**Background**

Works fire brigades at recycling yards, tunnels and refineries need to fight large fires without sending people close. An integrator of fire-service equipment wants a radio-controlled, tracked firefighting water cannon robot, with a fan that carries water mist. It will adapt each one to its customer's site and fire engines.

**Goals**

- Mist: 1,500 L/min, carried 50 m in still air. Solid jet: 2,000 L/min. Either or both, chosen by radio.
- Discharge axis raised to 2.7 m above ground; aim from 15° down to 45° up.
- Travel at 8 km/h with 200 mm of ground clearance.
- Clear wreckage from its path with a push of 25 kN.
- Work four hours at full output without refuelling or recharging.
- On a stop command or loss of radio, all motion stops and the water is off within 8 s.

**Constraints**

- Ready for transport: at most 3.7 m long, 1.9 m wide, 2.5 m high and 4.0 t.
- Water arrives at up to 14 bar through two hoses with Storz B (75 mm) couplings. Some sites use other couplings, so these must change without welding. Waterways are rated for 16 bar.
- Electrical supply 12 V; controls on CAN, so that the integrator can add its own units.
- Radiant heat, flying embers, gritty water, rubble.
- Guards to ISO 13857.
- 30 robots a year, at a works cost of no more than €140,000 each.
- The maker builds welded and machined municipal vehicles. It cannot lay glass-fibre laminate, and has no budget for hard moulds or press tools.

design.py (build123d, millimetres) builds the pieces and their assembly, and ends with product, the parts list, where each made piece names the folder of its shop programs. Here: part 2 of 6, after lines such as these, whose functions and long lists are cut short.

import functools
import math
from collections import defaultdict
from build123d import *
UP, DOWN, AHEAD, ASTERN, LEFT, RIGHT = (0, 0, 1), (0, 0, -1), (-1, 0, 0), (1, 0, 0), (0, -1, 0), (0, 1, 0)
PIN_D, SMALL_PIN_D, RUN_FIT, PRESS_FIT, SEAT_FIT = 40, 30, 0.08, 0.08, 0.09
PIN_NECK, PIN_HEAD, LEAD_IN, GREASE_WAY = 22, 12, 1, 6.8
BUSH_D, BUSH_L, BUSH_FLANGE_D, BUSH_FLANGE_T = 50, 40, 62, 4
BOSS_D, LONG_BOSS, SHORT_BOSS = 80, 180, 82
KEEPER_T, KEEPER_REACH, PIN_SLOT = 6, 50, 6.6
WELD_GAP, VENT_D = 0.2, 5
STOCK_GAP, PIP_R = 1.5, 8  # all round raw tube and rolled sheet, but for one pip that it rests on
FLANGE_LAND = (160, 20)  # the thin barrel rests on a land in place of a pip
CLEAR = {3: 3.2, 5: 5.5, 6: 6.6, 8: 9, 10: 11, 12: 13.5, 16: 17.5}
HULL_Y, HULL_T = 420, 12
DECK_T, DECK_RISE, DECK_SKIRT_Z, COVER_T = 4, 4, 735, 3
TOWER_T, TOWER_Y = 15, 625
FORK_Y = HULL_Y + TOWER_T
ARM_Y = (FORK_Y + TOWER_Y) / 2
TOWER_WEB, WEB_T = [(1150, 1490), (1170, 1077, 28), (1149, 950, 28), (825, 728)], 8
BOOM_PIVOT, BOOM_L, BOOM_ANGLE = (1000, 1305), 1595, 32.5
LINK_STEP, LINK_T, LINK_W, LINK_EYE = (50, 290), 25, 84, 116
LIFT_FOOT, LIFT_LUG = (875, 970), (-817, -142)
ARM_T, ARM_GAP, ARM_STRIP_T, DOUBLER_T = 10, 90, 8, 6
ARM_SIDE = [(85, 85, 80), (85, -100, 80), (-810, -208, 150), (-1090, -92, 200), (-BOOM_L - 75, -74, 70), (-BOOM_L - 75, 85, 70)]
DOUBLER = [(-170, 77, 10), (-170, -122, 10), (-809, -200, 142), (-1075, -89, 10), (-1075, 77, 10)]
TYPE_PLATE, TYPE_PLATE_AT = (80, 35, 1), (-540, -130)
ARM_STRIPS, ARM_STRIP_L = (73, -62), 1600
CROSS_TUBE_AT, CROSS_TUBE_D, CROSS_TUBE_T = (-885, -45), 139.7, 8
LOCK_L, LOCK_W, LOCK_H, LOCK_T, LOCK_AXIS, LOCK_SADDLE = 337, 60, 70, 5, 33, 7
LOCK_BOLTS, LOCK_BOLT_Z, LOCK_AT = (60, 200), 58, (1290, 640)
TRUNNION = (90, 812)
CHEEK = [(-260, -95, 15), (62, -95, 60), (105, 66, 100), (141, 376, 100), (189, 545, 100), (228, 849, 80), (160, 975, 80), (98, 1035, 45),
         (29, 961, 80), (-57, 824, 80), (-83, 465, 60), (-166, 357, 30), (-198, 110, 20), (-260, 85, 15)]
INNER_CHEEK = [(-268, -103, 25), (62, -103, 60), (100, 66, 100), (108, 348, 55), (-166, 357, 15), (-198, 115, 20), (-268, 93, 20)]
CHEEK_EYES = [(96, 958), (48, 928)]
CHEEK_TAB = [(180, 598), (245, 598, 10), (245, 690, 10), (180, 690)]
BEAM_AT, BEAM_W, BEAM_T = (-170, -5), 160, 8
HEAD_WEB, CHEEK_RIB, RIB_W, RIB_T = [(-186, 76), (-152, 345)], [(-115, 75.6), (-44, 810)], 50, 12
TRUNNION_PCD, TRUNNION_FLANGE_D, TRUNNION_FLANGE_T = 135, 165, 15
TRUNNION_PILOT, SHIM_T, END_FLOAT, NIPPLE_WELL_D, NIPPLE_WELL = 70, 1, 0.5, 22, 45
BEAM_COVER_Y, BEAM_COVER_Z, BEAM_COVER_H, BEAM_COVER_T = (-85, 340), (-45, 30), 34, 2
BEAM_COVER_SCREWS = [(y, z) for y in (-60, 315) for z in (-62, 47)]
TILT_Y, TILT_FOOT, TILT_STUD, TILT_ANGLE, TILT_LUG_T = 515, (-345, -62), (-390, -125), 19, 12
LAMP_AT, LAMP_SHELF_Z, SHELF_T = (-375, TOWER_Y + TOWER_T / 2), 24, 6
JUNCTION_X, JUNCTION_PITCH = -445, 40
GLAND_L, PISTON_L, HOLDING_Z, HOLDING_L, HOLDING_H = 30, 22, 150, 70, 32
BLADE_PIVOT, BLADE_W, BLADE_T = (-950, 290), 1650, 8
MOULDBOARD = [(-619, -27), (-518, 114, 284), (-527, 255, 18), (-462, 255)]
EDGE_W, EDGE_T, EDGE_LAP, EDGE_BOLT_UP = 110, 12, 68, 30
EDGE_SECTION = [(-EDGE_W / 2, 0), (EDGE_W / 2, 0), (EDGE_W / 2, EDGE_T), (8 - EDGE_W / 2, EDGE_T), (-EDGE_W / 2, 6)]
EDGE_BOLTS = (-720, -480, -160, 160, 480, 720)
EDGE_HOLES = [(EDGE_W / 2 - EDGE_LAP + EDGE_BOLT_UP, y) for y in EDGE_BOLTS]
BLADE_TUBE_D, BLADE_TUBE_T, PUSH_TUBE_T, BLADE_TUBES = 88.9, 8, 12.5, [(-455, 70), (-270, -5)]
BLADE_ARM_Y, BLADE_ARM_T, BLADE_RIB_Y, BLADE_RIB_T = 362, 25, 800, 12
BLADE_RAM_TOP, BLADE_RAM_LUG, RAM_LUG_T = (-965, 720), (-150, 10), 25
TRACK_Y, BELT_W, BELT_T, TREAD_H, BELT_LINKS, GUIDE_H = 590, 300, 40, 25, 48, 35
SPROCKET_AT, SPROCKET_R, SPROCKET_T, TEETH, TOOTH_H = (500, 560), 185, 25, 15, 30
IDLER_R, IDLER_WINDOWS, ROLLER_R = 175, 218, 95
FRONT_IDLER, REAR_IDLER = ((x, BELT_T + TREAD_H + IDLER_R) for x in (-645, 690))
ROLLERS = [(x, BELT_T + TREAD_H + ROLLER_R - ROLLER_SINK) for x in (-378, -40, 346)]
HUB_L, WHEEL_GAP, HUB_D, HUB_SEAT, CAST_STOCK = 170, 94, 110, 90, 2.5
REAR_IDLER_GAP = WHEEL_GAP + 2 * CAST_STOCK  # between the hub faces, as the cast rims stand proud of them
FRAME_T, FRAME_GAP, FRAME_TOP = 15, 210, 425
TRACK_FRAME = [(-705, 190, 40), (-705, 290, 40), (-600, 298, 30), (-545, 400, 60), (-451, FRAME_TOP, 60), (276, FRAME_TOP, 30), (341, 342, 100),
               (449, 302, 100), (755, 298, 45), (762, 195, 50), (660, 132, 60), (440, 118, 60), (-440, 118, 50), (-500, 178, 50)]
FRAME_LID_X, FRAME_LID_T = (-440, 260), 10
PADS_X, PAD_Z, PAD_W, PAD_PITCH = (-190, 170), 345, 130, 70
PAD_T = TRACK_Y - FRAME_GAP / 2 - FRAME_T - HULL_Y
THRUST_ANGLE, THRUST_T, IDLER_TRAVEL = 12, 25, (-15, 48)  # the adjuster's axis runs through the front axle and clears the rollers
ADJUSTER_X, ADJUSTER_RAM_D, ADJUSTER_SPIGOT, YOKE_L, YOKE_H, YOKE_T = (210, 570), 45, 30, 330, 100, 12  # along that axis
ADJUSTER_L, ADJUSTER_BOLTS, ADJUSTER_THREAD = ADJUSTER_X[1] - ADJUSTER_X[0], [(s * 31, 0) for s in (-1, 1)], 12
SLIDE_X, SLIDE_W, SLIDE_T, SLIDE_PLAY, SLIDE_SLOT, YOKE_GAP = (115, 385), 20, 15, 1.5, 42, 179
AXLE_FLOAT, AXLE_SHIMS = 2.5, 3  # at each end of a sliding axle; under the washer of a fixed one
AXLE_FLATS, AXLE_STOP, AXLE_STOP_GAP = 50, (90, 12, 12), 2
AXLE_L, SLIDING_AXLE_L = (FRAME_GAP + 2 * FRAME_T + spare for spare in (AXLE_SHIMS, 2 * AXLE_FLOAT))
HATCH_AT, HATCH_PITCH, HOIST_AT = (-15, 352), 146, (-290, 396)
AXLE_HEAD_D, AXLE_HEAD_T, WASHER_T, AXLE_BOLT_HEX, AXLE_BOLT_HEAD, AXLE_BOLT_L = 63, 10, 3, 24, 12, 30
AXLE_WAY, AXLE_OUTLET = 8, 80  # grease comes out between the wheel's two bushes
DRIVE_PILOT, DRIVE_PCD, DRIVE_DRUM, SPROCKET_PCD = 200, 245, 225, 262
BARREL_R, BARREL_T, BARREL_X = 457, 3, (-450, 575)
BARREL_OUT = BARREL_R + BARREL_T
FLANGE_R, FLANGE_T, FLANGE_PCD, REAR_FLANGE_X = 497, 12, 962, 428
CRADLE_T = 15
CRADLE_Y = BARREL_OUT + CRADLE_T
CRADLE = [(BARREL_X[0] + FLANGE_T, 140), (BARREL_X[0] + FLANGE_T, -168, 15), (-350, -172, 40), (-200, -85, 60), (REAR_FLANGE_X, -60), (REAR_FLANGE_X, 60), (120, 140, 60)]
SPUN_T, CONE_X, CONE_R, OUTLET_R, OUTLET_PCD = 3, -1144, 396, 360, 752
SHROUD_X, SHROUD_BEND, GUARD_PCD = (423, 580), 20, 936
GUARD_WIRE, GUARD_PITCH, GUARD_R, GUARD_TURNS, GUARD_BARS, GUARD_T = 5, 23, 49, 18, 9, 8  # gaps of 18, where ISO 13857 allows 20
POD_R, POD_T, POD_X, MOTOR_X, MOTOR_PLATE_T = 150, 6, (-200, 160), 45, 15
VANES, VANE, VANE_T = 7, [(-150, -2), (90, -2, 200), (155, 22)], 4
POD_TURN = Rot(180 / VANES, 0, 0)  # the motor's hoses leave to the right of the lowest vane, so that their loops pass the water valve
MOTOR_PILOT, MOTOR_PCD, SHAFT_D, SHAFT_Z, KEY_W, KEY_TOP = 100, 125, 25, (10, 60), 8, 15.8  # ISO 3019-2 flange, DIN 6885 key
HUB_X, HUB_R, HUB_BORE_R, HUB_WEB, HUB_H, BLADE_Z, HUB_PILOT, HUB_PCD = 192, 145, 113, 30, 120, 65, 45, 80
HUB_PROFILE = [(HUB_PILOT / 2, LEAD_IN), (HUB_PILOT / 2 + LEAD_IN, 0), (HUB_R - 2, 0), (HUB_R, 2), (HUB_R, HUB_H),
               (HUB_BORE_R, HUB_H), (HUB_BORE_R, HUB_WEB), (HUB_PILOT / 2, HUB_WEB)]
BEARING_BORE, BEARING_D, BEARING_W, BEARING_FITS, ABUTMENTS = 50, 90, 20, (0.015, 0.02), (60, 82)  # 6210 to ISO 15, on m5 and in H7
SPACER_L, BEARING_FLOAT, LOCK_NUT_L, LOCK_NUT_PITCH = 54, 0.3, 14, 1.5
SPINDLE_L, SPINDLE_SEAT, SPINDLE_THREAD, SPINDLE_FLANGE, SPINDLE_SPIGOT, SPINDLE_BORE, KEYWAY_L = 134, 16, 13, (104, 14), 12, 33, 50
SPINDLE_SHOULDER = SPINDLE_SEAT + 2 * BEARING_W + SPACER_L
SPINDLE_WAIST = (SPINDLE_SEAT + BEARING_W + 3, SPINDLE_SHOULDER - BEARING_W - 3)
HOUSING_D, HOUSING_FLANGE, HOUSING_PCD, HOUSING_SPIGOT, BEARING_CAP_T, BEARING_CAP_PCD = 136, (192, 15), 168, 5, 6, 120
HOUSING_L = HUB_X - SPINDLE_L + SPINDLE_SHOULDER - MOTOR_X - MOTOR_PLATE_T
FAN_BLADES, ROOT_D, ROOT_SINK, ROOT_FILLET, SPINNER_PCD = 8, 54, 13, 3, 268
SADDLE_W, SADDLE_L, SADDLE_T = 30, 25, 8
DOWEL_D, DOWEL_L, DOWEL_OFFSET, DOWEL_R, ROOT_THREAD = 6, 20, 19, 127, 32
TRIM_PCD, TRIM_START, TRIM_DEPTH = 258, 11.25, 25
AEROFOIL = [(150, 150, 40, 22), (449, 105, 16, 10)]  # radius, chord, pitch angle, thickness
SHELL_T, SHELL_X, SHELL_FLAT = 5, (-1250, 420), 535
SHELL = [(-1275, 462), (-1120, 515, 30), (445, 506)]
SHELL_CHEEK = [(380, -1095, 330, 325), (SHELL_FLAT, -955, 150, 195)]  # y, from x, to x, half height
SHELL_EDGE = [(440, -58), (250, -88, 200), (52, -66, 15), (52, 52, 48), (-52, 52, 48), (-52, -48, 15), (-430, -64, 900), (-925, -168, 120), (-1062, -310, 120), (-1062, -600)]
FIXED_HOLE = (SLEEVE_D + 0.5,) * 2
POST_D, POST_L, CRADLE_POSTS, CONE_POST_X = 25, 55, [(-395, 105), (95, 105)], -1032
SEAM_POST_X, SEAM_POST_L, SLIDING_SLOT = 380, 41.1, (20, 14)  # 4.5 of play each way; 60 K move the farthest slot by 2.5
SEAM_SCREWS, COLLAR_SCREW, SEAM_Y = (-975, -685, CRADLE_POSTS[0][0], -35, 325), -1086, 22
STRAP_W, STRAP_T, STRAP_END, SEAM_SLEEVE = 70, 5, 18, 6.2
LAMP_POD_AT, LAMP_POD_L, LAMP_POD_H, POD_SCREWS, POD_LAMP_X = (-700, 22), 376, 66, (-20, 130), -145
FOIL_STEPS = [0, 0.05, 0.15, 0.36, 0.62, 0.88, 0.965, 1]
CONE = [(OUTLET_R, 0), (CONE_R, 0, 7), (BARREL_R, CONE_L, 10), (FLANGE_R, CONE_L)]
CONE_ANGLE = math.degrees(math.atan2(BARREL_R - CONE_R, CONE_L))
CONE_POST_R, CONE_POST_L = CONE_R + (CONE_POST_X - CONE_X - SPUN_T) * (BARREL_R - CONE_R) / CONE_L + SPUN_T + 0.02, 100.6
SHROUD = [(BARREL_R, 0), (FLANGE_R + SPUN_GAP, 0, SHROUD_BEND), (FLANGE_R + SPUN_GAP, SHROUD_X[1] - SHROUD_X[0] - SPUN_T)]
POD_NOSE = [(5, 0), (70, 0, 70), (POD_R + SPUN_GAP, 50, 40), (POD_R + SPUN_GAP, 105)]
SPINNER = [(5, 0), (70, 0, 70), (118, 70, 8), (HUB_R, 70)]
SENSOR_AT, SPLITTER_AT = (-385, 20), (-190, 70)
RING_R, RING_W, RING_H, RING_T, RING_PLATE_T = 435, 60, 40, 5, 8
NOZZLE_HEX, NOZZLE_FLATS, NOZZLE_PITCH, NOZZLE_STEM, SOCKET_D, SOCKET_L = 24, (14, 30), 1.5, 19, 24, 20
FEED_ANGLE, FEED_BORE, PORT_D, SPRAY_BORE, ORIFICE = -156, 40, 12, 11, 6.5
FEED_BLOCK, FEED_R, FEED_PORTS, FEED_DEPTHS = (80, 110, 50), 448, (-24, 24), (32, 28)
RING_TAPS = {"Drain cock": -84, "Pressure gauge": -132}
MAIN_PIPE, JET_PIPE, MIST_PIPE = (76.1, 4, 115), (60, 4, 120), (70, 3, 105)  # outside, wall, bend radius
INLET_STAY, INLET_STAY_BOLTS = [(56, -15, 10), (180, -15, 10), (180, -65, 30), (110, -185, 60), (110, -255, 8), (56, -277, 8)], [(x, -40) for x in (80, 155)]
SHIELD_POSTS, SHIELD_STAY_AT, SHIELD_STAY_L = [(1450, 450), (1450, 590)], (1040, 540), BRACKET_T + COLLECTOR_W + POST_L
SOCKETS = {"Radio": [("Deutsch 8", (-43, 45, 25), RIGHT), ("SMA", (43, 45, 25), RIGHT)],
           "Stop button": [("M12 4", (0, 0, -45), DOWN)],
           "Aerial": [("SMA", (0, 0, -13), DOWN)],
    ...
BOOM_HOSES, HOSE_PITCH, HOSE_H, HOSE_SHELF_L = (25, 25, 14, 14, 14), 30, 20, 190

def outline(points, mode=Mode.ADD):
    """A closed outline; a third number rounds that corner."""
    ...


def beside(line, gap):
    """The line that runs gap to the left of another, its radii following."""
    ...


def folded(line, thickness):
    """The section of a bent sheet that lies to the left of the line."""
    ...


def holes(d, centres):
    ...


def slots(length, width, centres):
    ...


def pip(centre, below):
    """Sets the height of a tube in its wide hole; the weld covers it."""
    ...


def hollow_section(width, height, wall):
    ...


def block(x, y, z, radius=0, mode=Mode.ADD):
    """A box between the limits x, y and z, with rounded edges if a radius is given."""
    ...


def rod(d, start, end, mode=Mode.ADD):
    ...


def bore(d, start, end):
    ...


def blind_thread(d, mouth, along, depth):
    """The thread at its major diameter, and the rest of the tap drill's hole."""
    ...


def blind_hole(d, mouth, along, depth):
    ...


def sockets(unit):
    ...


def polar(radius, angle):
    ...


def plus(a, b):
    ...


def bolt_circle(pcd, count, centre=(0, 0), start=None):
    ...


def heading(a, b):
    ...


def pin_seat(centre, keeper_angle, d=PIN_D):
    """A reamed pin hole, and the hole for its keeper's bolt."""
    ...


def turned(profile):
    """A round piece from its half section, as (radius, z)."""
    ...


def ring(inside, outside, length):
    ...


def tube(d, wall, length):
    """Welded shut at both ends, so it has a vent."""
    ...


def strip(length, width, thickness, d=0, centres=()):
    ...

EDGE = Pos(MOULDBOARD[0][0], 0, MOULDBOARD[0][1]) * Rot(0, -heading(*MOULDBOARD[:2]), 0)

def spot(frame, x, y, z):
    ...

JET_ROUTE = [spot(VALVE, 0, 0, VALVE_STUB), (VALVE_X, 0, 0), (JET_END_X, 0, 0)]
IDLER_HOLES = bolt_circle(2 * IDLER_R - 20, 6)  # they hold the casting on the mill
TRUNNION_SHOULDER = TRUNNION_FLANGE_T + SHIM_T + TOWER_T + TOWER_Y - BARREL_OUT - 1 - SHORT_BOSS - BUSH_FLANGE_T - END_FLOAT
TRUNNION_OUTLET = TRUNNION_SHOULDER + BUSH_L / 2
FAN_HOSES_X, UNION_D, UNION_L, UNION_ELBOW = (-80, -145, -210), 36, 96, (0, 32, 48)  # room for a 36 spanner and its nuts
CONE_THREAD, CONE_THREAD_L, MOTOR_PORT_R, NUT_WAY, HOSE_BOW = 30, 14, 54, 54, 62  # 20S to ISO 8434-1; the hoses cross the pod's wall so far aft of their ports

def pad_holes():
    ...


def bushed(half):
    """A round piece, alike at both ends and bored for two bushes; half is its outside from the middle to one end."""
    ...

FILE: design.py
def make_cylinder_rod(bore, d, rod, closed, stroke, barrel, pin, foot, eye, valve):
    with BuildPart() as p:
        end = barrel - GLAND_L - stroke - PISTON_L - closed
        with BuildSketch(Plane.XZ):
            outline([(0, -0.7 * pin), (rod / 2, -0.7 * pin), (rod / 2, end + PISTON_L), (bore / 2 - 0.05, end + PISTON_L), (bore / 2 - 0.05, end), (0, end)])
        revolve(axis=Axis.Z)
        with BuildSketch(Plane.XZ):
            Circle(0.95 * pin)
            Circle(pin / 2, mode=Mode.SUBTRACT)
        extrude(amount=eye / 2, both=True)
    return p.part


# Tracks

def belt_runs(lift):
    """The belt's line, lift outside its inner face: for each wheel its centre, radius, and the angles where the belt meets and leaves it."""
    wheels = [(SPROCKET_AT, SPROCKET_R), (FRONT_IDLER, IDLER_R), (REAR_IDLER, IDLER_R)]
    leaves = [heading(a, b) - math.degrees(math.acos((ra - rb) / math.dist(a, b))) for (a, ra), (b, rb) in zip(wheels, wheels[1:] + wheels[:1])]
    return [(c, r + lift, leaves[k - 1], leaves[k - 1] + (leaves[k] - leaves[k - 1]) % 360) for k, (c, r) in enumerate(wheels)]


def belt_line(lift):
    runs = belt_runs(lift)
    with BuildLine() as line:
        for (centre, r, meets, leaves), (after, r_after, meets_after, _) in zip(runs, runs[1:] + runs[:1]):
            CenterArc(centre, r, meets, leaves - meets)
            Line(plus(centre, polar(r, leaves)), plus(after, polar(r_after, meets_after)))
    return line.wire()


def make_belt():
    # The steel cords lie where a link is as long as a pitch of the sprocket.
    ratio = BELT_LINKS / TEETH
    cord = (belt_line(0).length / (2 * math.pi) - ratio * SPROCKET_R) / (ratio - 1)
    line = belt_line(cord)
    links = [Pos(line @ (k / BELT_LINKS / 2)) * Rot(0, 0, heading((0, 0), tuple(line % (k / BELT_LINKS / 2)))) * Pos(0, cord) for k in range(2 * BELT_LINKS)]
    pockets, cores = links[::2], links[1::2]
    tread = [(-25, 8 - BELT_T), (-17, -BELT_T - TREAD_H), (17, -BELT_T - TREAD_H), (25, 8 - BELT_T)]
    with BuildPart() as p:
        with BuildSketch():
            add(Face(belt_line(BELT_T), [belt_line(0)]))
        extrude(amount=BELT_W / 2, both=True)
        with BuildSketch():
            with Locations(*pockets):
                Rectangle(54, 2 * TOOTH_H + 6)
        extrude(amount=SPROCKET_T / 2 + 3, both=True, mode=Mode.SUBTRACT)
        for start, width, bars in ((-150, 175, cores[::2]), (50, 100, cores[::2]), (-150, 100, cores[1::2]), (-25, 175, cores[1::2])):
            with BuildSketch(Plane.XY.offset(start)):
                with Locations(*bars):
                    Polygon(*tread, align=None)
            extrude(amount=width)
        with BuildSketch(Plane.XY.offset(3 - WHEEL_GAP / 2), Plane.XY.offset(WHEEL_GAP / 2 - 23)):
            with Locations(*cores):
                Polygon((-22, -5), (22, -5), (10, GUIDE_H), (-10, GUIDE_H), align=None)
        extrude(amount=20)
    return p.part


def make_sprocket():
    with BuildPart() as p:
        with BuildSketch():
            Circle(SPROCKET_R)
            with PolarLocations(0, TEETH):
                outline([(SPROCKET_R - 6, -25), (SPROCKET_R + TOOTH_H, -10, 6), (SPROCKET_R + TOOTH_H, 10, 6), (SPROCKET_R - 6, 25)])
            holes(DRIVE_DRUM + WELD_GAP, [(0, 0)])
            holes(CLEAR[12], bolt_circle(SPROCKET_PCD, 9))
        extrude(amount=SPROCKET_T)
    return p.part


def make_drive_motor():
    with BuildPart() as p:
        add(turned([(0, -160), (80, -160, 12), (92, -50), (DRIVE_PILOT / 2, -40), (DRIVE_PILOT / 2, 0), (142, 0), (142, 25), (100, 25, 10), (100, 120), (60, 120), (60, 250), (0, 250)]))
        block((-45, 45), (-45, 45), (-185, -150), 5)
        for x, y in bolt_circle(DRIVE_PCD, 8):
            bore(16, (x, y, 0), (x, y, 25))
    return p.part


def make_drive_hub():
    with BuildPart() as p:
        seat, drum = TRACK_Y - SPROCKET_T / 2 - HULL_Y, DRIVE_DRUM / 2
        add(turned([(60.05, 120.2), (drum, 120.2), (drum, seat - 20), (145, seat - 20), (145, seat), (drum, seat), (drum, 285, 8), (92, 285), (88, 298), (0, 298), (0, 250.2), (60.05, 250.2)]))
        for x, y in bolt_circle(SPROCKET_PCD, 9):
            bore(12, (x, y, seat - 20), (x, y, seat))
        for x, y in bolt_circle(110, 2):
            rod(22, (x, y, 295), (x, y, 303))
    return p.part


def make_track_plate():
    with BuildPart() as p:
        with BuildSketch():
            outline(TRACK_FRAME)
            holes(PIN_D, ROLLERS + [REAR_IDLER])
            with Locations(plus(FRONT_IDLER, polar(sum(IDLER_TRAVEL) / 2, THRUST_ANGLE))):
                SlotOverall(SLIDE_SLOT + IDLER_TRAVEL[1] - IDLER_TRAVEL[0], SLIDE_SLOT, rotation=THRUST_ANGLE, mode=Mode.SUBTRACT)
            holes(12, [HOIST_AT])
            slots(110, 52, [HATCH_AT])
            holes(8, [plus(HATCH_AT, (s * HATCH_PITCH / 2, 0)) for s in (-1, 1)])
        extrude(amount=FRAME_T)
    return p.part


def make_track_lid():
    return strip(FRAME_LID_X[1] - FRAME_LID_X[0], FRAME_GAP, FRAME_LID_T)


def make_track_pad():
    return strip(PAD_W, PAD_W, PAD_T, 16, pad_holes())


def thrust_plate(half):
    with BuildPart() as p:
        with BuildSketch():
            outline(half + [(-x, y) for x, y in half[::-1]])
            holes(ADJUSTER_SPIGOT + 1, [(0, 0)])
            holes(CLEAR[8], ADJUSTER_BOLTS)
        extrude(amount=THRUST_T)
    return p.part


def make_abutment():
    return thrust_plate([(FRAME_GAP / 2, -90), (FRAME_GAP / 2, 40)])


def make_slide_rail():
    return strip(SLIDE_X[1] - SLIDE_X[0], SLIDE_W, SLIDE_T)


def make_yoke_bridge():
    """Its upper corners are cut back to pass the rails."""
    side, top = YOKE_GAP / 2, YOKE_H / 2 + 15
    return thrust_plate([(side, -35), (side, top - 25), (side - 25, top)])


def make_yoke_leg():
    """Runs between two rails on the track plate."""
    with BuildPart() as p:
        half = [(-42, 42, 38), (40, 42, 30), (SLIDE_X[0] - 25, YOKE_H / 2, 30), (YOKE_L, YOKE_H / 2, 10)]
        with BuildSketch():
            outline([(x, -z, r) for x, z, r in half] + half[::-1])
            holes(PIN_D, [(0, 0)])
        extrude(amount=YOKE_T)
    return p.part


def make_adjuster():
    """Grease cylinder in a recoil spring; its nipple faces the hatch. The preload is 40 kN, and the drive's peak in reverse puts 32 on it."""
    length, mouth, r, spigot = ADJUSTER_L, IDLER_TRAVEL[1] + 14, ADJUSTER_RAM_D / 2 + 0.05, ADJUSTER_SPIGOT / 2
    coils = [c for z in range(78, 280, 36) for c in ((36, z), (58, z, 10), (58, z + 24, 10), (36, z + 24))]
    with BuildPart() as p:
        add(turned([(0, 200), (r, 200), (r, mouth), (56, mouth), (56, 74), (36, 74), *coils, (36, 286), (58, 286), (58, 300), (40, 300), (40, length),
                    (spigot, length), (spigot, length + THRUST_T), (5, length + THRUST_T), (5, length + 42), (0, length + 42)]))
        for x, y in ADJUSTER_BOLTS:
            bore(8, (x, y, length), (x, y, length - ADJUSTER_THREAD))
    return p.part


def make_adjuster_ram():
    r, spigot = ADJUSTER_RAM_D / 2, ADJUSTER_SPIGOT / 2
    with BuildPart() as p:
        add(turned([(0, -20), (spigot - LEAD_IN, -20), (spigot, LEAD_IN - 20), (spigot, 0), (40, 0), (40, ADJUSTER_THREAD), (r, ADJUSTER_THREAD), (r, 150), (0, 150)]))
        for x, y in ADJUSTER_BOLTS:
            bore(8, (x, y, 0), (x, y, ADJUSTER_THREAD))
    return p.part


def make_hatch():
    with BuildPart() as p:
        with BuildSketch():
            SlotOverall(HATCH_PITCH + 40, 64)
            holes(CLEAR[8], [(s * HATCH_PITCH / 2, 0) for s in (-1, 1)])
        extrude(amount=COVER_T)
    return p.part


def make_roller():
    half, r = (HUB_L - WHEEL_GAP) / 4, HUB_SEAT / 2
    side = [(ROLLER_R, half - 3), (ROLLER_R - 3, half), (r + LEAD_IN, half), (r, half - LEAD_IN)]
    return turned(side + [(x, -z) for x, z in side[::-1]])


def twin_hub(gap):
    """Its collar holds two wheels apart, so that they straddle the belt's guide lugs."""
    seat = (HUB_SEAT + SEAT_FIT) / 2
    return bushed([(HUB_D / 2, gap / 2), (seat, gap / 2), (seat, HUB_L / 2 - 2), (seat - LEAD_IN, HUB_L / 2)])


def make_wheel_hub():
    return twin_hub(WHEEL_GAP)


def make_rear_idler_hub():
    return twin_hub(REAR_IDLER_GAP)


def make_idler_hub():
    """The front idler is one wheel between the belt's guide lugs, so it can recoil between the first roller's treads."""
    r, seat, end, half = BUSH_D / 2, (HUB_SEAT + SEAT_FIT) / 2, HUB_L / 2, (HUB_L - WHEEL_GAP) / 4
    neck, collar = HUB_SEAT / 2 - LEAD_IN, WHEEL_GAP / 2
    return turned([(r, LEAD_IN - end), (r + LEAD_IN, -end), (neck, -end), (neck, -collar), (HUB_D / 2, -collar), (HUB_D / 2, -half), (seat, -half),
                   (seat, collar), (neck, collar + 2), (neck, end), (r + LEAD_IN, end), (r, end - LEAD_IN)])


def make_idler_collar():
    r, length = HUB_SEAT / 2, WHEEL_GAP / 2 - (HUB_L - WHEEL_GAP) / 4
    return turned([(r, LEAD_IN), (r + LEAD_IN, 0), (HUB_D / 2, 0), (HUB_D / 2, length), (r + LEAD_IN, length), (r, length - LEAD_IN)])


def make_idler_seal():
    """Stretched by 3% over the bush's flange; its lip is pressed back by 1 on the yoke's leg."""
    r = BUSH_FLANGE_D / 2
    return turned([(r - 1, 0), (r + 10, 0), (r + 10, 3), (r + 7, 3), (r + 9, 5.5), (r + 7, 5.5), (r + 3, 3), (r - 1, 3)])


def idler_casting(stock=0):
    """The wheel as cast, with stock on its hub faces."""
    half = (HUB_L - WHEEL_GAP) / 4
    eye = HUB_SEAT / 2 - 4
    side = [(eye + 1, half + stock), (60 - 0.24 * stock, half + stock), (63, 8, 6), (IDLER_R - 21, 8, 6), (IDLER_R - 19, half + CAST_STOCK, 3), (IDLER_R - 0.5, half + CAST_STOCK, 3)]
    with BuildPart() as p:
        add(turned([*side, (IDLER_R, 0), *[(x, -z, *r) for x, z, *r in side[::-1]], (eye, 0)]))
        window = turned([(0, -9), (28, -9), (27, 0), (28, 9), (0, 9)])
        with PolarLocations(IDLER_WINDOWS / 2, 6):
            add(window, mode=Mode.SUBTRACT)
    return p.part


def make_idler_wheel():
    with BuildPart() as p:
        add(idler_casting())
        Hole(HUB_SEAT / 2)
        with Locations(*IDLER_HOLES):
            Hole(CLEAR[6] / 2)
        chamfer(p.edges().filter_by(GeomType.CIRCLE).filter_by(lambda e: abs(e.radius - HUB_SEAT / 2) < 0.01), LEAD_IN)
    return p.part


def axle_blank(length):
    r, head, outlet = (PIN_D - RUN_FIT) / 2, AXLE_HEAD_D / 2, length - AXLE_OUTLET
    return turned([(0, -AXLE_HEAD_T), (head - LEAD_IN, -AXLE_HEAD_T), (head, LEAD_IN - AXLE_HEAD_T), (head, 0), (r - 1.5, 0, 1.45), (r - 1.5, 3, 1.45), (r, 3),
                   (r, length - 2), (r - LEAD_IN, length), (8, length), (8, length - 32), (7, length - 32), (7, length - 38),
                   (AXLE_WAY / 2, length - 39.1), (AXLE_WAY / 2, outlet - 3), (0, outlet - 4.45)])


def axle(length):
    """A flat of its head lies under a stop on the track plate, so it turns neither with its bolt nor with its wheel."""
    with BuildPart() as p:
        add(axle_blank(length))
        for s in (-1, 1):
            block((-PIN_D, PIN_D), (s * AXLE_FLATS / 2, s * PIN_D), (-AXLE_HEAD_T, 0), mode=Mode.SUBTRACT)
        bore(3, (0, 0, length - AXLE_OUTLET), (0, PIN_D, length - AXLE_OUTLET))
    return p.part


def make_axle():
    return axle(AXLE_L)


def make_sliding_axle():
    return axle(SLIDING_AXLE_L)


def make_axle_stop():
    return strip(*AXLE_STOP)


def make_axle_shims():
    """Picked to the frame as welded, so the bolt takes up the axle's end play without drawing the plates in."""
    return ring(PIN_D + 0.1, PIN_D + 10, AXLE_SHIMS)


def axle_bolt_profile(r_hex):
    end, way = -AXLE_BOLT_L, GREASE_WAY / 2
    return [(way, end), (6.8, end), (8, end + 1.2), (8, -3), (6.6, -3), (6.6, 0), (r_hex, 0), (r_hex, AXLE_BOLT_HEAD), (4, AXLE_BOLT_HEAD), (4, 1), (way, 1)]


def make_axle_bolt():
    """Hollow, so that the wheel is greased from outside."""
    with BuildPart() as p:
        add(turned(axle_bolt_profile(AXLE_BOLT_HEX)))
        with BuildSketch():
            RegularPolygon(AXLE_BOLT_HEX / 2, 6, major_radius=False)
        extrude(amount=AXLE_BOLT_L, both=True, mode=Mode.INTERSECT)
    return p.part


def make_face_seal():
    length, flange = (FRAME_GAP - HUB_L) / 2 - 0.3, BUSH_FLANGE_D / 2 + 0.5
    return turned([(PIN_D / 2, 0), (BOSS_D / 2, 0), (BOSS_D / 2, length), (flange, length), (flange, length - BUSH_FLANGE_T), (PIN_D / 2, length - BUSH_FLANGE_T)])


# Blade

def make_mouldboard():
    with BuildPart() as p:
        with BuildSketch(Plane.XZ):
            folded(MOULDBOARD, BLADE_T)
        extrude(amount=BLADE_W / 2, both=True)
        for y in EDGE_BOLTS:
            bore(CLEAR[12], spot(EDGE, EDGE_BOLT_UP, y, 0), spot(EDGE, EDGE_BOLT_UP, y, BLADE_T))
    return p.part


def make_cutting_edge():
    with BuildPart() as p:
        with BuildSketch(Plane.XZ):
            outline(EDGE_SECTION)
        extrude(amount=BLADE_W / 2, both=True)
        for x, y in EDGE_HOLES:
            bore(12, (x, y, 0), (x, y, EDGE_T))
    return p.part


def blade_rib(back, thickness, tubes, more):
    with BuildPart() as p:
        with BuildSketch():
            outline([MOULDBOARD[0], MOULDBOARD[1], (*MOULDBOARD[2][:2], 24), MOULDBOARD[3], *back])
            for centre in BLADE_TUBES[:tubes]:
                holes(BLADE_TUBE_D + 2 * STOCK_GAP, [centre])
                pip(centre, BLADE_TUBE_D / 2)
            for d, centre in more:
                holes(d, [centre])
        extrude(amount=thickness)
    return p.part


def make_blade_end():
    return blade_rib([(-405, 175, 30), (-392, 30, 50), (-510, -30, 30)], BLADE_RIB_T, 0, [(36, (-450, 162))])


def make_blade_arm():
    return blade_rib([(-390, 130, 60), (-250, 62, 100), (-12, 37), (-12, -37), (-280, -72, 100)], BLADE_ARM_T, 1, [(BOSS_D + WELD_GAP, (0, 0))])


def make_blade_lever():
    keeper = plus(BLADE_RAM_LUG, polar(KEEPER_REACH, 150))
    return blade_rib([(-390, 130, 60), (-250, 62, 100), (-108, 52, 40), (-108, -35, 40), (-280, -72, 100)], RAM_LUG_T, 2, [(PIN_D, BLADE_RAM_LUG), (10, keeper)])

def make_blade_tube():
    return tube(BLADE_TUBE_D, BLADE_TUBE_T, 2 * BLADE_RIB_Y)


def make_push_tube():
    return tube(BLADE_TUBE_D, PUSH_TUBE_T, 2 * BLADE_ARM_Y - BLADE_ARM_T)


# Boom and head

def make_arm_side():
    with BuildPart() as p:
        with BuildSketch():
            outline(ARM_SIDE)
            holes(BOSS_D + WELD_GAP, [(0, 0), (-BOOM_L, 0)])
            pin_seat(LIFT_LUG, 20)
        extrude(amount=ARM_T)
    return p.part


def make_arm_doubler():
    with BuildPart() as p:
        with BuildSketch():
            outline(DOUBLER)
            pin_seat(LIFT_LUG, 20)
        extrude(amount=DOUBLER_T)
    return p.part


def make_arm_strip():
    return strip(ARM_STRIP_L, ARM_GAP, ARM_STRIP_T)


def make_type_plate():
    with BuildPart() as p:
        with BuildSketch():
            RectangleRounded(*TYPE_PLATE[:2], 4)
        extrude(amount=TYPE_PLATE[2])
    return p.part


def make_hose_shelf():
    return strip(70, HOSE_SHELF_L, WEB_T)


def make_cross_tube():
    return tube(CROSS_TUBE_D, CROSS_TUBE_T, 2 * (ARM_Y - ARM_GAP / 2 - ARM_T))


def lock_channel():
    half, eye = LOCK_W / 2, 0.95 * PIN_D
    with BuildPart() as p:
        with BuildSketch(Plane.YZ):
            folded([(-half, LOCK_H), (-half, LOCK_T, LOCK_T), (half, LOCK_T, LOCK_T), (half, LOCK_H)], -LOCK_T)
        extrude(amount=LOCK_L + LOCK_SADDLE)
        bore(2 * eye, (LOCK_L + eye, -LOCK_W, LOCK_AXIS), (LOCK_L + eye, LOCK_W, LOCK_AXIS))
        for x in LOCK_BOLTS:
            bore(CLEAR[10], (x, 0, 0), (x, 0, LOCK_T))
    return p.part


def make_boom_lock():
    """For work under the raised boom. Laid over a lift cylinder's rod between gland and eye, it bears the boom's 30 kN at 33 MPa,
    and both cylinders' pull with it at 135. The two bolts that stow it on the hull then go into its tapped leg, behind the rod."""
    with BuildPart() as p:
        add(lock_channel())
        for x in LOCK_BOLTS:
            bore(10, (x, 0, LOCK_BOLT_Z), (x, LOCK_W, LOCK_BOLT_Z))
    return p.part


def make_link():
    with BuildPart() as p:
        with BuildSketch():
            with Locations((-BOOM_L / 2, 0)):
                Rectangle(BOOM_L, LINK_W)
            with Locations((0, 0), (-BOOM_L, 0)):
                Circle(LINK_EYE / 2)
            fillet(vertices().filter_by(lambda v: abs(abs(v.Y) - LINK_W / 2) < 0.01), 80)
            holes(BOSS_D + WELD_GAP, [(0, 0), (-BOOM_L, 0)])
        extrude(amount=LINK_T)
    return p.part


def make_cheek():
    with BuildPart() as p:
        with BuildSketch():
            outline(CHEEK)
            outline(CHEEK_TAB)
            pin_seat((0, 0), -90)
            pin_seat(LINK_STEP, 90)
            holes(TRUNNION_PILOT, [TRUNNION])
            holes(12, bolt_circle(TRUNNION_PCD, 6, TRUNNION, 15))
            holes(36, CHEEK_EYES)
        extrude(amount=TOWER_T)
    return p.part


def make_inner_cheek():
    with BuildPart() as p:
        with BuildSketch():
            outline(INNER_CHEEK)
            holes(PIN_D, [(0, 0), LINK_STEP])
            with Locations(BEAM_AT):
                RectangleRounded(BEAM_W + 2 * STOCK_GAP, BEAM_W + 2 * STOCK_GAP, 2 * BEAM_T, mode=Mode.SUBTRACT)
            pip(BEAM_AT, BEAM_W / 2)
        extrude(amount=TOWER_T)
    return p.part


def make_head_beam():
    with BuildPart() as p:
        with BuildSketch():
            hollow_section(BEAM_W, BEAM_W, BEAM_T)
        extrude(amount=TOWER_Y, both=True)
        bore(VENT_D, (0, 0, 0), (0, -BEAM_W, 0))
        for y, z in BEAM_COVER_SCREWS:
            bore(6, (-BEAM_W / 2, z - BEAM_AT[1], -y), (0, z - BEAM_AT[1], -y))
    return p.part


def make_head_web():
    return strip(math.dist(*HEAD_WEB) // 1, TOWER_Y - FORK_Y, WEB_T)


def make_cheek_rib():
    """Boxes the two cheeks in from the beam upward, and runs on unbroken to the trunnion's height."""
    length, gap = math.dist(*CHEEK_RIB) // 1, TOWER_Y - FORK_Y
    with BuildPart() as p:
        with BuildSketch():
            outline([(0, 0), (length, 0), (length, 25, 10), (430, RIB_W, 200), (275, gap), (0, gap)])
        extrude(amount=RIB_T / 2, both=True)
    return p.part


def make_beam_cover():
    """Shields the cables on the beam's face."""
    (y0, y1), (z0, z1), t = BEAM_COVER_Y, BEAM_COVER_Z, BEAM_COVER_T
    with BuildPart() as p:
        with BuildSketch(Plane.YZ.offset(-y1)):
            folded([(z0 - 26, 0), (z0, 0, 2 * t), (z0, BEAM_COVER_H, t), (z1, BEAM_COVER_H, t), (z1, 0, 2 * t), (z1 + 26, 0)], t)
        extrude(amount=y1 - y0)
        with BuildSketch():
            with Locations((-(y0 + y1) / 2, (z0 + z1) / 2)), GridLocations(80, 20, 5, 3):
                SlotOverall(50, 8)
            with Locations(*[(-y, z) for y, z in BEAM_COVER_SCREWS]):
                Circle(CLEAR[6] / 2)
        extrude(amount=BEAM_COVER_H + t, mode=Mode.SUBTRACT)
    return p.part


def make_tilt_lug():
    with BuildPart() as p:
        with BuildSketch():
            face = BEAM_AT[0] - BEAM_W / 2 - TILT_FOOT[0]
            outline([(face, -5), (face, 118), (36, 38, 30), (-36, 36, 32), (-36, -36, 32), (45, -36, 30)])
            pin_seat((0, 0), 0, SMALL_PIN_D)
        extrude(amount=TILT_LUG_T)
    return p.part


def make_lamp_shelf():
    with BuildPart() as p:
        with BuildSketch():
            root = CHEEK[0][0]
            face = BEAM_AT[0] - BEAM_W / 2
            outline([(face, -40), (face, 40), (JUNCTION_X - 35, 40, 15), (JUNCTION_X - 35, -40, 15)])
            with Locations((root + 25, 0)):
                Rectangle(50, TOWER_T + WELD_GAP, mode=Mode.SUBTRACT)
            holes(CLEAR[10], [(LAMP_AT[0], 0)])
            holes(CLEAR[6], [(JUNCTION_X, s * JUNCTION_PITCH / 2) for s in (-1, 1)])
        extrude(amount=SHELF_T)
    return p.part


def trunnion_profile():
    r, pilot, flange, end = (PIN_D - RUN_FIT) / 2, (TRUNNION_PILOT - RUN_FIT) / 2, TRUNNION_FLANGE_D / 2, TRUNNION_SHOULDER + 47
    return [(0, 0), (flange - LEAD_IN, 0), (flange, LEAD_IN), (flange, TRUNNION_FLANGE_T), (pilot, TRUNNION_FLANGE_T), (pilot, 40), (33, 46), (33, TRUNNION_SHOULDER),
            (r, TRUNNION_SHOULDER), (r, end - 3), (r - 2, end), (0, end)]


def make_trunnion():
    """Goes in from outside, through the cheek's reamed hole into the fan's bush."""
    with BuildPart() as p:
        add(turned(trunnion_profile()))
        z, r = TRUNNION_OUTLET, GREASE_WAY / 2
        bore(NIPPLE_WELL_D, (0, 0, 0), (0, 0, NIPPLE_WELL))
        add(turned([(0, 0), (4, 0), (4, NIPPLE_WELL + 12), (r, NIPPLE_WELL + 12), (r, z + 3), (0, z + 5)]), mode=Mode.SUBTRACT)  # grease way
        bore(3, (0, 0, z), (PIN_D, 0, z))
        for x, y in bolt_circle(TRUNNION_PCD, 6, start=0):
            bore(CLEAR[12], (x, y, 0), (x, y, TRUNNION_FLANGE_T))
    return p.part


def make_trunnion_shim():
    """Picked from 0.5 to 3 thick, to give the fan its end float in the head as welded."""
    with BuildPart() as p:
        with BuildSketch():
            Circle(TRUNNION_FLANGE_D / 2 - 1)
            holes(TRUNNION_PILOT + 2, [(0, 0)])
            holes(CLEAR[12], bolt_circle(TRUNNION_PCD, 6, start=0))
        extrude(amount=SHIM_T)
    return p.part


# Fan

def make_barrel():
    with BuildPart() as p:
        with BuildSketch(Plane.YZ.offset(BARREL_X[0])):
            Circle(BARREL_OUT)
            Circle(BARREL_R, mode=Mode.SUBTRACT)
        extrude(amount=BARREL_X[1] - BARREL_X[0])
        bore(JET_PIPE[0] + 4, JET_ROUTE[1], JET_ROUTE[0])
        for x in FAN_HOSES_X:
            bore(UNION_D, (x, 0, 0), spot(POD_TURN, x, 0, -FLANGE_R))
    return p.part


def barrel_flange():
    with BuildSketch() as flange:
        Circle(FLANGE_R)
        Circle(BARREL_OUT + STOCK_GAP, mode=Mode.SUBTRACT)
        with Locations((0, -BARREL_OUT)):
            Rectangle(*FLANGE_LAND)
        Circle(BARREL_OUT, mode=Mode.SUBTRACT)
    return flange.sketch


def make_front_flange():
    with BuildPart() as p:
        with BuildSketch():
            add(barrel_flange())
            holes(8, bolt_circle(FLANGE_PCD, 8, start=0))
        extrude(amount=FLANGE_T)
    return p.part


def make_rear_flange():
    with BuildPart() as p:
        extrude(barrel_flange(), amount=FLANGE_T)
        for x, y in bolt_circle(2 * FLANGE_R, 6):
            blind_thread(6, (x, y, FLANGE_T / 2), (-x, -y, 0), 11)
    return p.part


def make_cradle():
    with BuildPart() as p:
        with BuildSketch():
            outline(CRADLE)
            holes(BOSS_D + WELD_GAP, [(0, 0)])
            holes(SMALL_PIN_D + WELD_GAP, [TILT_STUD])
            holes(10, INLET_STAY_BOLTS)
            holes(6, [plus(at, (0, s * 38)) for at in (SENSOR_AT, SPLITTER_AT) for s in (-1, 1)])
        extrude(amount=CRADLE_T)
    return p.part


def make_tilt_stud():
    r, shoulder = (SMALL_PIN_D - RUN_FIT) / 2, TILT_Y - CRADLE_Y - 18
    end = shoulder + 36
    return turned([(0, -12), (r - 1, -12), (r, -11), (r, 0), (22, 0), (22, shoulder), (r, shoulder), (r, end - 1), (r - 1, end),
                   (6, end), (6, end - 22), (5.1, end - 22), (5.1, end - 27), (0, end - 29)])


def post(length):
    with BuildPart() as p:
        rod(POST_D, (0, 0, 0), (0, 0, length))
        blind_thread(8, (0, 0, length), DOWN, 15)
    return p.part


def make_post():
    return post(POST_L)


def make_seam_post():
    return post(SEAM_POST_L)


def make_shield_stay():
    return post(SHIELD_STAY_L)


def make_cone_post():
    with BuildPart() as p:
        rod(POST_D, (0, 0, -5), (0, 0, CONE_POST_L))
        split(bisect_by=Plane.XY.rotated((0, -CONE_ANGLE, 0)))
        blind_thread(8, (0, 0, CONE_POST_L), DOWN, 15)
    return p.part


def make_pod():
    with BuildPart() as p:
        with BuildSketch(Plane.YZ.offset(POD_X[0])):
            Circle(POD_R)
            Circle(POD_R - POD_T, mode=Mode.SUBTRACT)
        extrude(amount=POD_X[1] - POD_X[0])
        for x in FAN_HOSES_X:
            bore(NUT_WAY, (x + HOSE_BOW, 0, 0), (x + HOSE_BOW, 0, -2 * POD_R))
        for y, z in bolt_circle(4 * POD_R, 4):
            bore(6, (POD_X[0] + 12, 0, 0), (POD_X[0] + 12, y, z))
    return p.part


def make_motor_plate():
    with BuildPart() as p:
        with BuildSketch():
            Circle(POD_R - POD_T - STOCK_GAP)
            pip((0, 0), POD_R - POD_T - 2 * PIP_R)
            holes(MOTOR_PILOT, [(0, 0)])
            holes(10, bolt_circle(MOTOR_PCD, 4) + bolt_circle(HOUSING_PCD, 6))
        extrude(amount=MOTOR_PLATE_T)
    return p.part


def make_vane():
    with BuildPart() as p:
        with BuildSketch():
            folded(VANE, VANE_T)
        extrude(amount=BARREL_R - POD_R - 1)
        block((VANE[0][0], 45), (-VANE_T / 2, VANE_T / 2), (0, BARREL_R - POD_R - 0.02))
    return p.part


def spun(mandrel, thickness=SPUN_T):
    """Sheet laid over a mandrel, given as (radius, z) from the clamped face outward."""
    return turned(mandrel + beside(mandrel, -thickness)[::-1])


def make_pod_nose():
    with BuildPart() as p:
        add(spun(POD_NOSE, 2))
        for x, y in bolt_circle(4 * POD_R, 4):
            bore(CLEAR[6], (0, 0, POD_NOSE[-1][1] - 12), (x, y, POD_NOSE[-1][1] - 12))
    return p.part


def make_cone():
    with BuildPart() as p:
        add(spun(CONE))
        for pcd, z in ((OUTLET_PCD, 0), (FLANGE_PCD, CONE[-1][1])):
            for x, y in bolt_circle(pcd, 8, start=0):
                bore(CLEAR[8], (x, y, z), (x, y, z - SPUN_T))
    return p.part


def make_intake_shroud():
    with BuildPart() as p:
        add(spun(SHROUD))
        for x, y in bolt_circle(GUARD_PCD, 6):
            bore(8.7, (x, y, 0), (x, y, -SPUN_T))
        z = SHROUD_X[1] - SPUN_T - REAR_FLANGE_X - FLANGE_T / 2
        for x, y in bolt_circle(3 * FLANGE_R, 6):
            bore(CLEAR[6], (0, 0, z), (x, y, z))
    return p.part


def make_guard_spider():
    with BuildPart() as p:
        with BuildSketch():
            Circle(GUARD_PCD / 2 + 11)
            Circle(BARREL_R - 3, mode=Mode.SUBTRACT)
            for k in range(GUARD_BARS):
                Rectangle(GUARD_PCD, GUARD_T, rotation=180 * (k + 0.5) / GUARD_BARS)
            Circle(GUARD_R + 10)
            holes(CLEAR[6], bolt_circle(GUARD_PCD, 6))
        extrude(amount=GUARD_T)
    return p.part


def guard_radii():
    return [GUARD_R + k * GUARD_PITCH / 2 for k in range(2 * GUARD_TURNS)]


def make_guard_wire():
    """A flat spiral of half turns."""
    with BuildPart() as p:
        with BuildLine() as path:
            for k, radius in enumerate(guard_radii()):
                CenterArc(((k % 2 - 0.5) * GUARD_PITCH / 2, 0), radius, 180 * (k % 2), 180)
        with BuildSketch(Plane.XZ):
            with Locations((GUARD_R - GUARD_PITCH / 4, 0)):
                Circle(GUARD_WIRE / 2)
        sweep(path=path.wire())
    return p.part


def make_fan_motor():
    with BuildPart() as p:
        with BuildSketch():
            RectangleRounded(118, 118, 14)
            holes(CLEAR[10], bolt_circle(MOTOR_PCD, 4))
        extrude(amount=-16)
        rod(MOTOR_PILOT - 0.05, (0, 0, 9), (0, 0, -102))
        block((-36, 36), (-36, 36), (-285, -100), 6)
        for x in FAN_HOSES_X:
            rod(CONE_THREAD, (0, 0, x - MOTOR_X), (0, -MOTOR_PORT_R, x - MOTOR_X))
        bore(35.1, (0, 0, 9), (0, 0, -90))
    return p.part


def make_fan_shaft():
    with BuildPart() as p:
        (seat, end), r = SHAFT_Z, SHAFT_D / 2 - 0.015
        add(turned([(0, -89.8), (17.5, -89.8), (17.5, seat), (r, seat), (r, end - 1), (r - 1, end), (0, end)]))
        block((8, KEY_TOP - 0.3), (0.02 - KEY_W / 2, KEY_W / 2 - 0.02), (seat + 5, end - 5))
    return p.part


def spindle_profile(stock=0):
    (flange, thick), r, pilot, end = SPINDLE_FLANGE, BEARING_BORE / 2, (HUB_PILOT - 0.04) / 2, SPINDLE_L + SPINDLE_SPIGOT
    seat, waist = r + BEARING_FITS[0] / 2 + stock, SPINDLE_WAIST
    return [(SHAFT_D / 2, LEAD_IN), (SHAFT_D / 2 + LEAD_IN, 0), (r - LEAD_IN, 0), (r, LEAD_IN), (r, SPINDLE_THREAD), (r - 1.2, SPINDLE_THREAD), (r - 1.2, SPINDLE_SEAT + 1),
            (r - 0.3, SPINDLE_SEAT + 1), (seat, SPINDLE_SEAT + 2), (seat, waist[0]), (r - 0.3, waist[0]), (r - 0.3, waist[1]), (seat, waist[1]), (seat, SPINDLE_SHOULDER),
            (ABUTMENTS[0] / 2, SPINDLE_SHOULDER), (ABUTMENTS[0] / 2, SPINDLE_L - thick - 3), (ABUTMENTS[0] / 2 + 3, SPINDLE_L - thick), (flange / 2, SPINDLE_L - thick),
            (flange / 2, SPINDLE_L), (pilot, SPINDLE_L), (pilot, end - LEAD_IN), (pilot - LEAD_IN, end),
            (SPINDLE_BORE / 2, end), (SPINDLE_BORE / 2, KEYWAY_L), (SHAFT_D / 2, KEYWAY_L)]


def make_spindle():
    """Carries the impeller in two bearings 74 apart; the motor's keyed shaft only turns it.
    The fastest skid turn, 3.8 rad/s at 2400 rpm, bends it by 920 Nm: 93 MPa, and 13 kN on bearings that bear 23 at rest and 37 running."""
    with BuildPart() as p:
        add(turned(spindle_profile()))
        block((0, KEY_TOP), (-KEY_W / 2, KEY_W / 2), (0, KEYWAY_L), mode=Mode.SUBTRACT)
        for x, y in bolt_circle(HUB_PCD, 6):
            bore(10, (x, y, SPINDLE_L), (x, y, SPINDLE_L - SPINDLE_FLANGE[1]))
    return p.part


def housing_profile():
    (flange, thick), seat, way_r, pilot = HOUSING_FLANGE, (BEARING_D + BEARING_FITS[1]) / 2, ABUTMENTS[1] / 2, (MOTOR_PILOT - 0.05) / 2
    floor = HOUSING_L - 2 * BEARING_W - SPACER_L - BEARING_FLOAT
    return [(way_r, -HOUSING_SPIGOT), (pilot - LEAD_IN, -HOUSING_SPIGOT), (pilot, LEAD_IN - HOUSING_SPIGOT), (pilot, 0), (flange / 2, 0), (flange / 2, thick),
            (HOUSING_D / 2, thick), (HOUSING_D / 2, HOUSING_L), (seat + LEAD_IN, HOUSING_L), (seat, HOUSING_L - LEAD_IN), (seat, floor), (way_r, floor)]


def make_bearing_housing():
    """Its spigot and the motor's share the motor plate's bore."""
    with BuildPart() as p:
        add(turned(housing_profile()))
        for x, y in bolt_circle(HOUSING_PCD, 6):
            bore(CLEAR[10], (x, y, 0), (x, y, HOUSING_FLANGE[1]))
        for x, y in bolt_circle(BEARING_CAP_PCD, 6):
            blind_thread(6, (x, y, HOUSING_L), DOWN, 13)
    return p.part


def make_bearing_cap():
    with BuildPart() as p:
        with BuildSketch():
            Circle(HOUSING_D / 2)
            holes(ABUTMENTS[1], [(0, 0)])
            holes(CLEAR[6], bolt_circle(BEARING_CAP_PCD, 6))
        extrude(amount=BEARING_CAP_T)
    return p.part


def make_bearing_spacer():
    return ring(BEARING_BORE + 0.2, ABUTMENTS[0], SPACER_L)


def make_bearing_inner_ring():
    r, pitch = BEARING_BORE / 2, (BEARING_BORE + BEARING_D) / 4
    return turned([(r, 0, 1.1), (pitch - 4, 0), (pitch - 4, 4), (pitch + 4, 4), (pitch + 4, BEARING_W - 4), (pitch - 4, BEARING_W - 4), (pitch - 4, BEARING_W), (r, BEARING_W, 1.1)])


def make_bearing_outer_ring():
    r, pitch = BEARING_D / 2, (BEARING_BORE + BEARING_D) / 4 + 0.02
    return turned([(r, 0, 1.1), (r, BEARING_W, 1.1), (pitch - 4, BEARING_W), (pitch - 4, BEARING_W - 3.9), (pitch + 4, BEARING_W - 3.9), (pitch + 4, 3.9), (pitch - 4, 3.9), (pitch - 4, 0)])


def make_lock_nut():
    with BuildPart() as p:
        add(turned([(BEARING_BORE / 2, 0), (30, 0), (34, 3), (34, LOCK_NUT_L), (BEARING_BORE / 2, LOCK_NUT_L)]))
        with PolarLocations(34, 4):
            Box(5, 6, 2 * LOCK_NUT_L, mode=Mode.SUBTRACT)
    return p.part


def make_impeller_hub():
    with BuildPart() as p:
        add(turned(HUB_PROFILE))
        for x, y in bolt_circle(HUB_PCD, 6):
            bore(CLEAR[10], (x, y, 0), (x, y, HUB_WEB))
        r = CLEAR[12] / 2
        seat = turned([(0, HUB_BORE_R - 2), (r, HUB_BORE_R - 2), (r, HUB_R - ROOT_D / 2 + r), (ROOT_D / 2, HUB_R), (0, HUB_R)])
        with Locations(*[Pos(0, 0, BLADE_Z) * Rot(0, 0, 360 * k / FAN_BLADES) * Rot(0, 90, 0) for k in range(FAN_BLADES)]):
            add(seat, mode=Mode.SUBTRACT)
        for x, y in bolt_circle(SPINNER_PCD, 4, start=22.5):
            blind_thread(6, (x, y, HUB_H), DOWN, 13)
        for x, y in bolt_circle(TRIM_PCD, FAN_BLADES, start=TRIM_START):
            blind_thread(12, (x, y, HUB_H), DOWN, TRIM_DEPTH)
        for x, y in bolt_circle(2 * HUB_R, FAN_BLADES, start=0):
            blind_hole(DOWEL_D, (x, y, BLADE_Z + DOWEL_OFFSET), (-x, -y, 0), HUB_R - DOWEL_R)
    return p.part


def aerofoil(radius, chord, angle, thickness):
    """Nose, back, tail and belly points of a blade section; nose and back face the intake, at +x."""
    place = Pos(0, 0, radius) * Rot(0, 0, 90 + angle)
    stations = [(0.012, 0.2), (0.08, 0.6), (0.3, 1), (0.6, 0.85), (0.9, 0.38), (0.988, 0.16)]
    back = [spot(place, (x - 0.42) * chord, -h * thickness * 0.7, 0) for x, h in stations]
    belly = [spot(place, (x - 0.42) * chord, h * thickness * 0.3, 0) for x, h in stations]
    return spot(place, -0.42 * chord, 0, 0), back, spot(place, 0.58 * chord, 0, 0), belly


def blade_root():
    top = AEROFOIL[0][0]
    return turned([(0, HUB_R - ROOT_SINK), (ROOT_D / 2 - ROOT_SINK, HUB_R - ROOT_SINK), (ROOT_D / 2, HUB_R), (ROOT_D / 2, top + 3), (14, top + 16), (4, top + 45), (0, top + 45)])


def blade_casting():
    with BuildPart() as p:
        sections = []
        for row in AEROFOIL:
            nose, back, tail, belly = aerofoil(*row)
            sections.append(Face(Wire([Edge.make_spline([Vector(v) for v in (nose, *side, tail)], parameters=FOIL_STEPS) for side in (back, belly)])))
        loft(sections, ruled=True)
        add(blade_root())
        fillet(p.edges(Select.NEW), ROOT_FILLET)
    return p.part


def make_fan_blade():
    """A dowel sets its pitch, and one bolt draws its cone into the hub with 40 kN. The blade pulls 21 kN; 28 of thread bear 80 as cast."""
    with BuildPart() as p:
        add(blade_casting())
        blind_thread(12, (0, 0, HUB_R - ROOT_SINK), UP, ROOT_THREAD)
        blind_hole(DOWEL_D + 0.1, (DOWEL_OFFSET, 0, HUB_R - ROOT_SINK), UP, DOWEL_R + DOWEL_L - HUB_R + ROOT_SINK)
    return p.part


def saddle_section():
    with BuildSketch() as section:
        Circle(HUB_BORE_R)
        with Locations((HUB_BORE_R, 0)):
            Rectangle(2 * SADDLE_T, SADDLE_W, mode=Mode.INTERSECT)
    return section.sketch


def make_saddle():
    """Spreads a blade bolt's 40 kN over the hub's curved aluminium."""
    with BuildPart() as p:
        extrude(saddle_section(), amount=SADDLE_L)
        bore(CLEAR[12], (0, 0, SADDLE_L / 2), (HUB_R, 0, SADDLE_L / 2))
    return p.part


def make_spinner():
    with BuildPart() as p:
        add(spun(SPINNER, 2))
        for x, y in bolt_circle(SPINNER_PCD, 4, start=-22.5):
            bore(CLEAR[6], (x, y, SPINNER[-1][1]), (x, y, SPINNER[-1][1] - 2))
    return p.part


def shell_cheek(wall):
    with BuildPart() as p:
        for (y, x0, x1, half), sunk, drawn_in in zip(SHELL_CHEEK, (0, wall), (1.35 * wall, 0.44 * wall)):
            with BuildSketch(Plane.XZ.offset(y - sunk)):
                with Locations(((x0 + x1) / 2, 0)):
                    RectangleRounded(x1 - x0 - 2 * drawn_in, 2 * (half - drawn_in), half - 155 - drawn_in)
        loft()
        fillet(p.faces().sort_by(Axis.Y)[0].edges(), 45 - wall)
    return p.part


@functools.cache
def shell_body(wall):
    """The duct's full round as a solid with the left cheek only, wall inside the skin's outer face, running out past its trim lines."""
    with BuildPart() as p:
        line = beside(SHELL, -wall)
        with BuildSketch():
            outline([(line[0][0] - 50, 0), *line, (line[-1][0] + 50, 0)])
        revolve(axis=Axis.X)
        add(shell_cheek(wall))
        fillet(p.edges(Select.NEW), 40 + wall)
    return p.part


@functools.cache
def make_left_shell():
    with BuildPart() as p:
        add(shell_body(0))
        add(shell_body(SHELL_T), mode=Mode.SUBTRACT)
        block(SHELL_X, (-600, -0.15), (-600, 600), mode=Mode.INTERSECT)
        with BuildSketch(Plane.XZ):
            outline(SHELL_EDGE + [(SHELL_EDGE[0][0], SHELL_EDGE[-1][1])])
            openings(shell_holes())
        extrude(amount=600, mode=Mode.SUBTRACT)
        for up in (1, -1):
            with BuildSketch():
                openings(seam_holes(up))
            extrude(amount=600 * up, mode=Mode.SUBTRACT)
    return p.part


def openings(sizes):
    for (length, width), centres in sizes.items():
        with Locations(*centres):
            SlotOverall(length, width) if length > width else Circle(width / 2)


def shell_holes():
    """By length and width, as (x, z)."""
    return {FIXED_HOLE: [CRADLE_POSTS[0], plus(LAMP_POD_AT, (POD_LAMP_X, 0))], SLIDING_SLOT: [CRADLE_POSTS[1], (CONE_POST_X, 0)],
            (CLEAR[5], CLEAR[5]): [plus(LAMP_POD_AT, (x, 0)) for x in POD_SCREWS], (18, 18): [plus(LAMP_POD_AT, (POD_LAMP_X + SOCKETS["Pod lamp"][0][1][0], 0))]}


def seam_holes(up):
    """Those beside the upper (1) or the lower (-1) seam, as (x, y)."""
    if up < 0:
        return {FIXED_HOLE: [(COLLAR_SCREW, -SEAM_Y)]}
    fixed = CRADLE_POSTS[0][0]
    return {FIXED_HOLE: [(x, -SEAM_Y) for x in (COLLAR_SCREW, fixed)], (SLIDING_SLOT[0], FIXED_HOLE[1]): [(x, -SEAM_Y) for x in SEAM_SCREWS if x != fixed],
            SLIDING_SLOT: [(x, 0) for x in (CONE_POST_X, SEAM_POST_X)]}


def seam_strap(screws_x):
    """Lies under a seam, and takes screws from both halves."""
    with BuildPart() as p:
        block((screws_x[0] - STRAP_END, screws_x[-1] + STRAP_END), (-STRAP_W / 2, STRAP_W / 2), (-STRAP_T, 0))
        with Locations(*[(x, s * SEAM_Y) for x in screws_x for s in (-1, 1)]):
            Hole(8 / 2)
    return p.part


def make_seam_strap():
    return seam_strap(SEAM_SCREWS)


def make_collar_strap():
    return seam_strap([0])


def make_right_shell():
    with BuildPart() as p:
        mirror(make_left_shell(), about=Plane.XZ)
    return p.part


def make_lamp_pod():
    with BuildPart() as p:
        for wall, mode in ((0, Mode.ADD), (3, Mode.SUBTRACT)):
            with BuildSketch():
                half = LAMP_POD_L / 2 - wall
                outline([(-half, wall - 90, 12 - wall), (half, wall - 82, 12 - wall), (half, 82 - wall, 12 - wall), (-half, 90 - wall, 12 - wall)])
            with BuildSketch(Plane.XY.offset(LAMP_POD_H - wall)):
                half -= 14
                outline([(-half, wall - 60, 12 - wall), (half, wall - 52, 12 - wall), (half, 52 - wall, 12 - wall), (-half, 60 - wall, 12 - wall)])
            loft(mode=mode)
        block((-LAMP_POD_L, POD_LAMP_X), (-47, 47), (-10, 54), 6, Mode.SUBTRACT)
        for x in POD_SCREWS:
            rod(13, (x, 0, 0), (x, 0, LAMP_POD_H - 1))
            bore(3.8, (x, 0, 0), (x, 0, 16))
    return p.part


def make_pod_lamp():
    with BuildPart() as p:
        block((-36, 25), (-45, 45), (0, 52), 6)
        for y in (-21, 21):
            rod(36, (-30, y, 26), (-40, y, 26))
        bore(8, (0, 0, 0), (0, 0, 14))
        sockets("Pod lamp")
    return p.part


def make_work_lamp():
    with BuildPart() as p:
        with Locations(Pos(0, 0, 72) * Rot(0, -90, 0)):
            add(turned([(0, -38), (34, -38, 10), (52, 5), (52, 25), (46, 25), (44, 29), (0, 32)]))
        rod(28, (0, 0, 0), (0, 0, 30))
        bore(10, (0, 0, 0), (0, 0, 17))
    return p.part

# Water

def make_ring_plate():
    """Closes the front of the shell, carries the nozzle ring, and steadies the jet pipe on three spokes."""
    with BuildPart() as p:
        with BuildSketch():
            Circle(RING_R + 55)
            Circle(OUTLET_R, mode=Mode.SUBTRACT)
            with PolarLocations(OUTLET_R / 2 + 5, 3, 90):
                Rectangle(OUTLET_R, 16)
            Circle(48)
            fillet(vertices().filter_by(lambda v: abs(v.Y) > 1), 8)
            holes(JET_PIPE[0] + 1, [(0, 0)])
            with PolarLocations(FEED_R + 10, 1, FEED_ANGLE):
                RectangleRounded(FEED_BLOCK[0] + 36, FEED_BLOCK[1] + 20, 8, mode=Mode.SUBTRACT)  # clears the feed block and its weld
            holes(SOCKET_D + 10, [polar(RING_R, a) for a in RING_TAPS.values()])
            holes(8, bolt_circle(OUTLET_PCD, 8, start=0))
        extrude(amount=RING_PLATE_T)
    return p.part


def ring_half(s):
    """The upper (1) or lower (-1) half of the nozzle ring; the two are butt-welded."""
    with BuildPart() as p:
        with BuildSketch(Plane.XZ):
            with Locations((s * RING_R, 0)):
                hollow_section(RING_W, RING_H, RING_T)
        revolve(axis=Axis.Z, revolution_arc=180)
        for d, (x, y), face in ring_ports(s):
            bore(d, (x, y, 0), (x, y, face * RING_H))
    return p.part
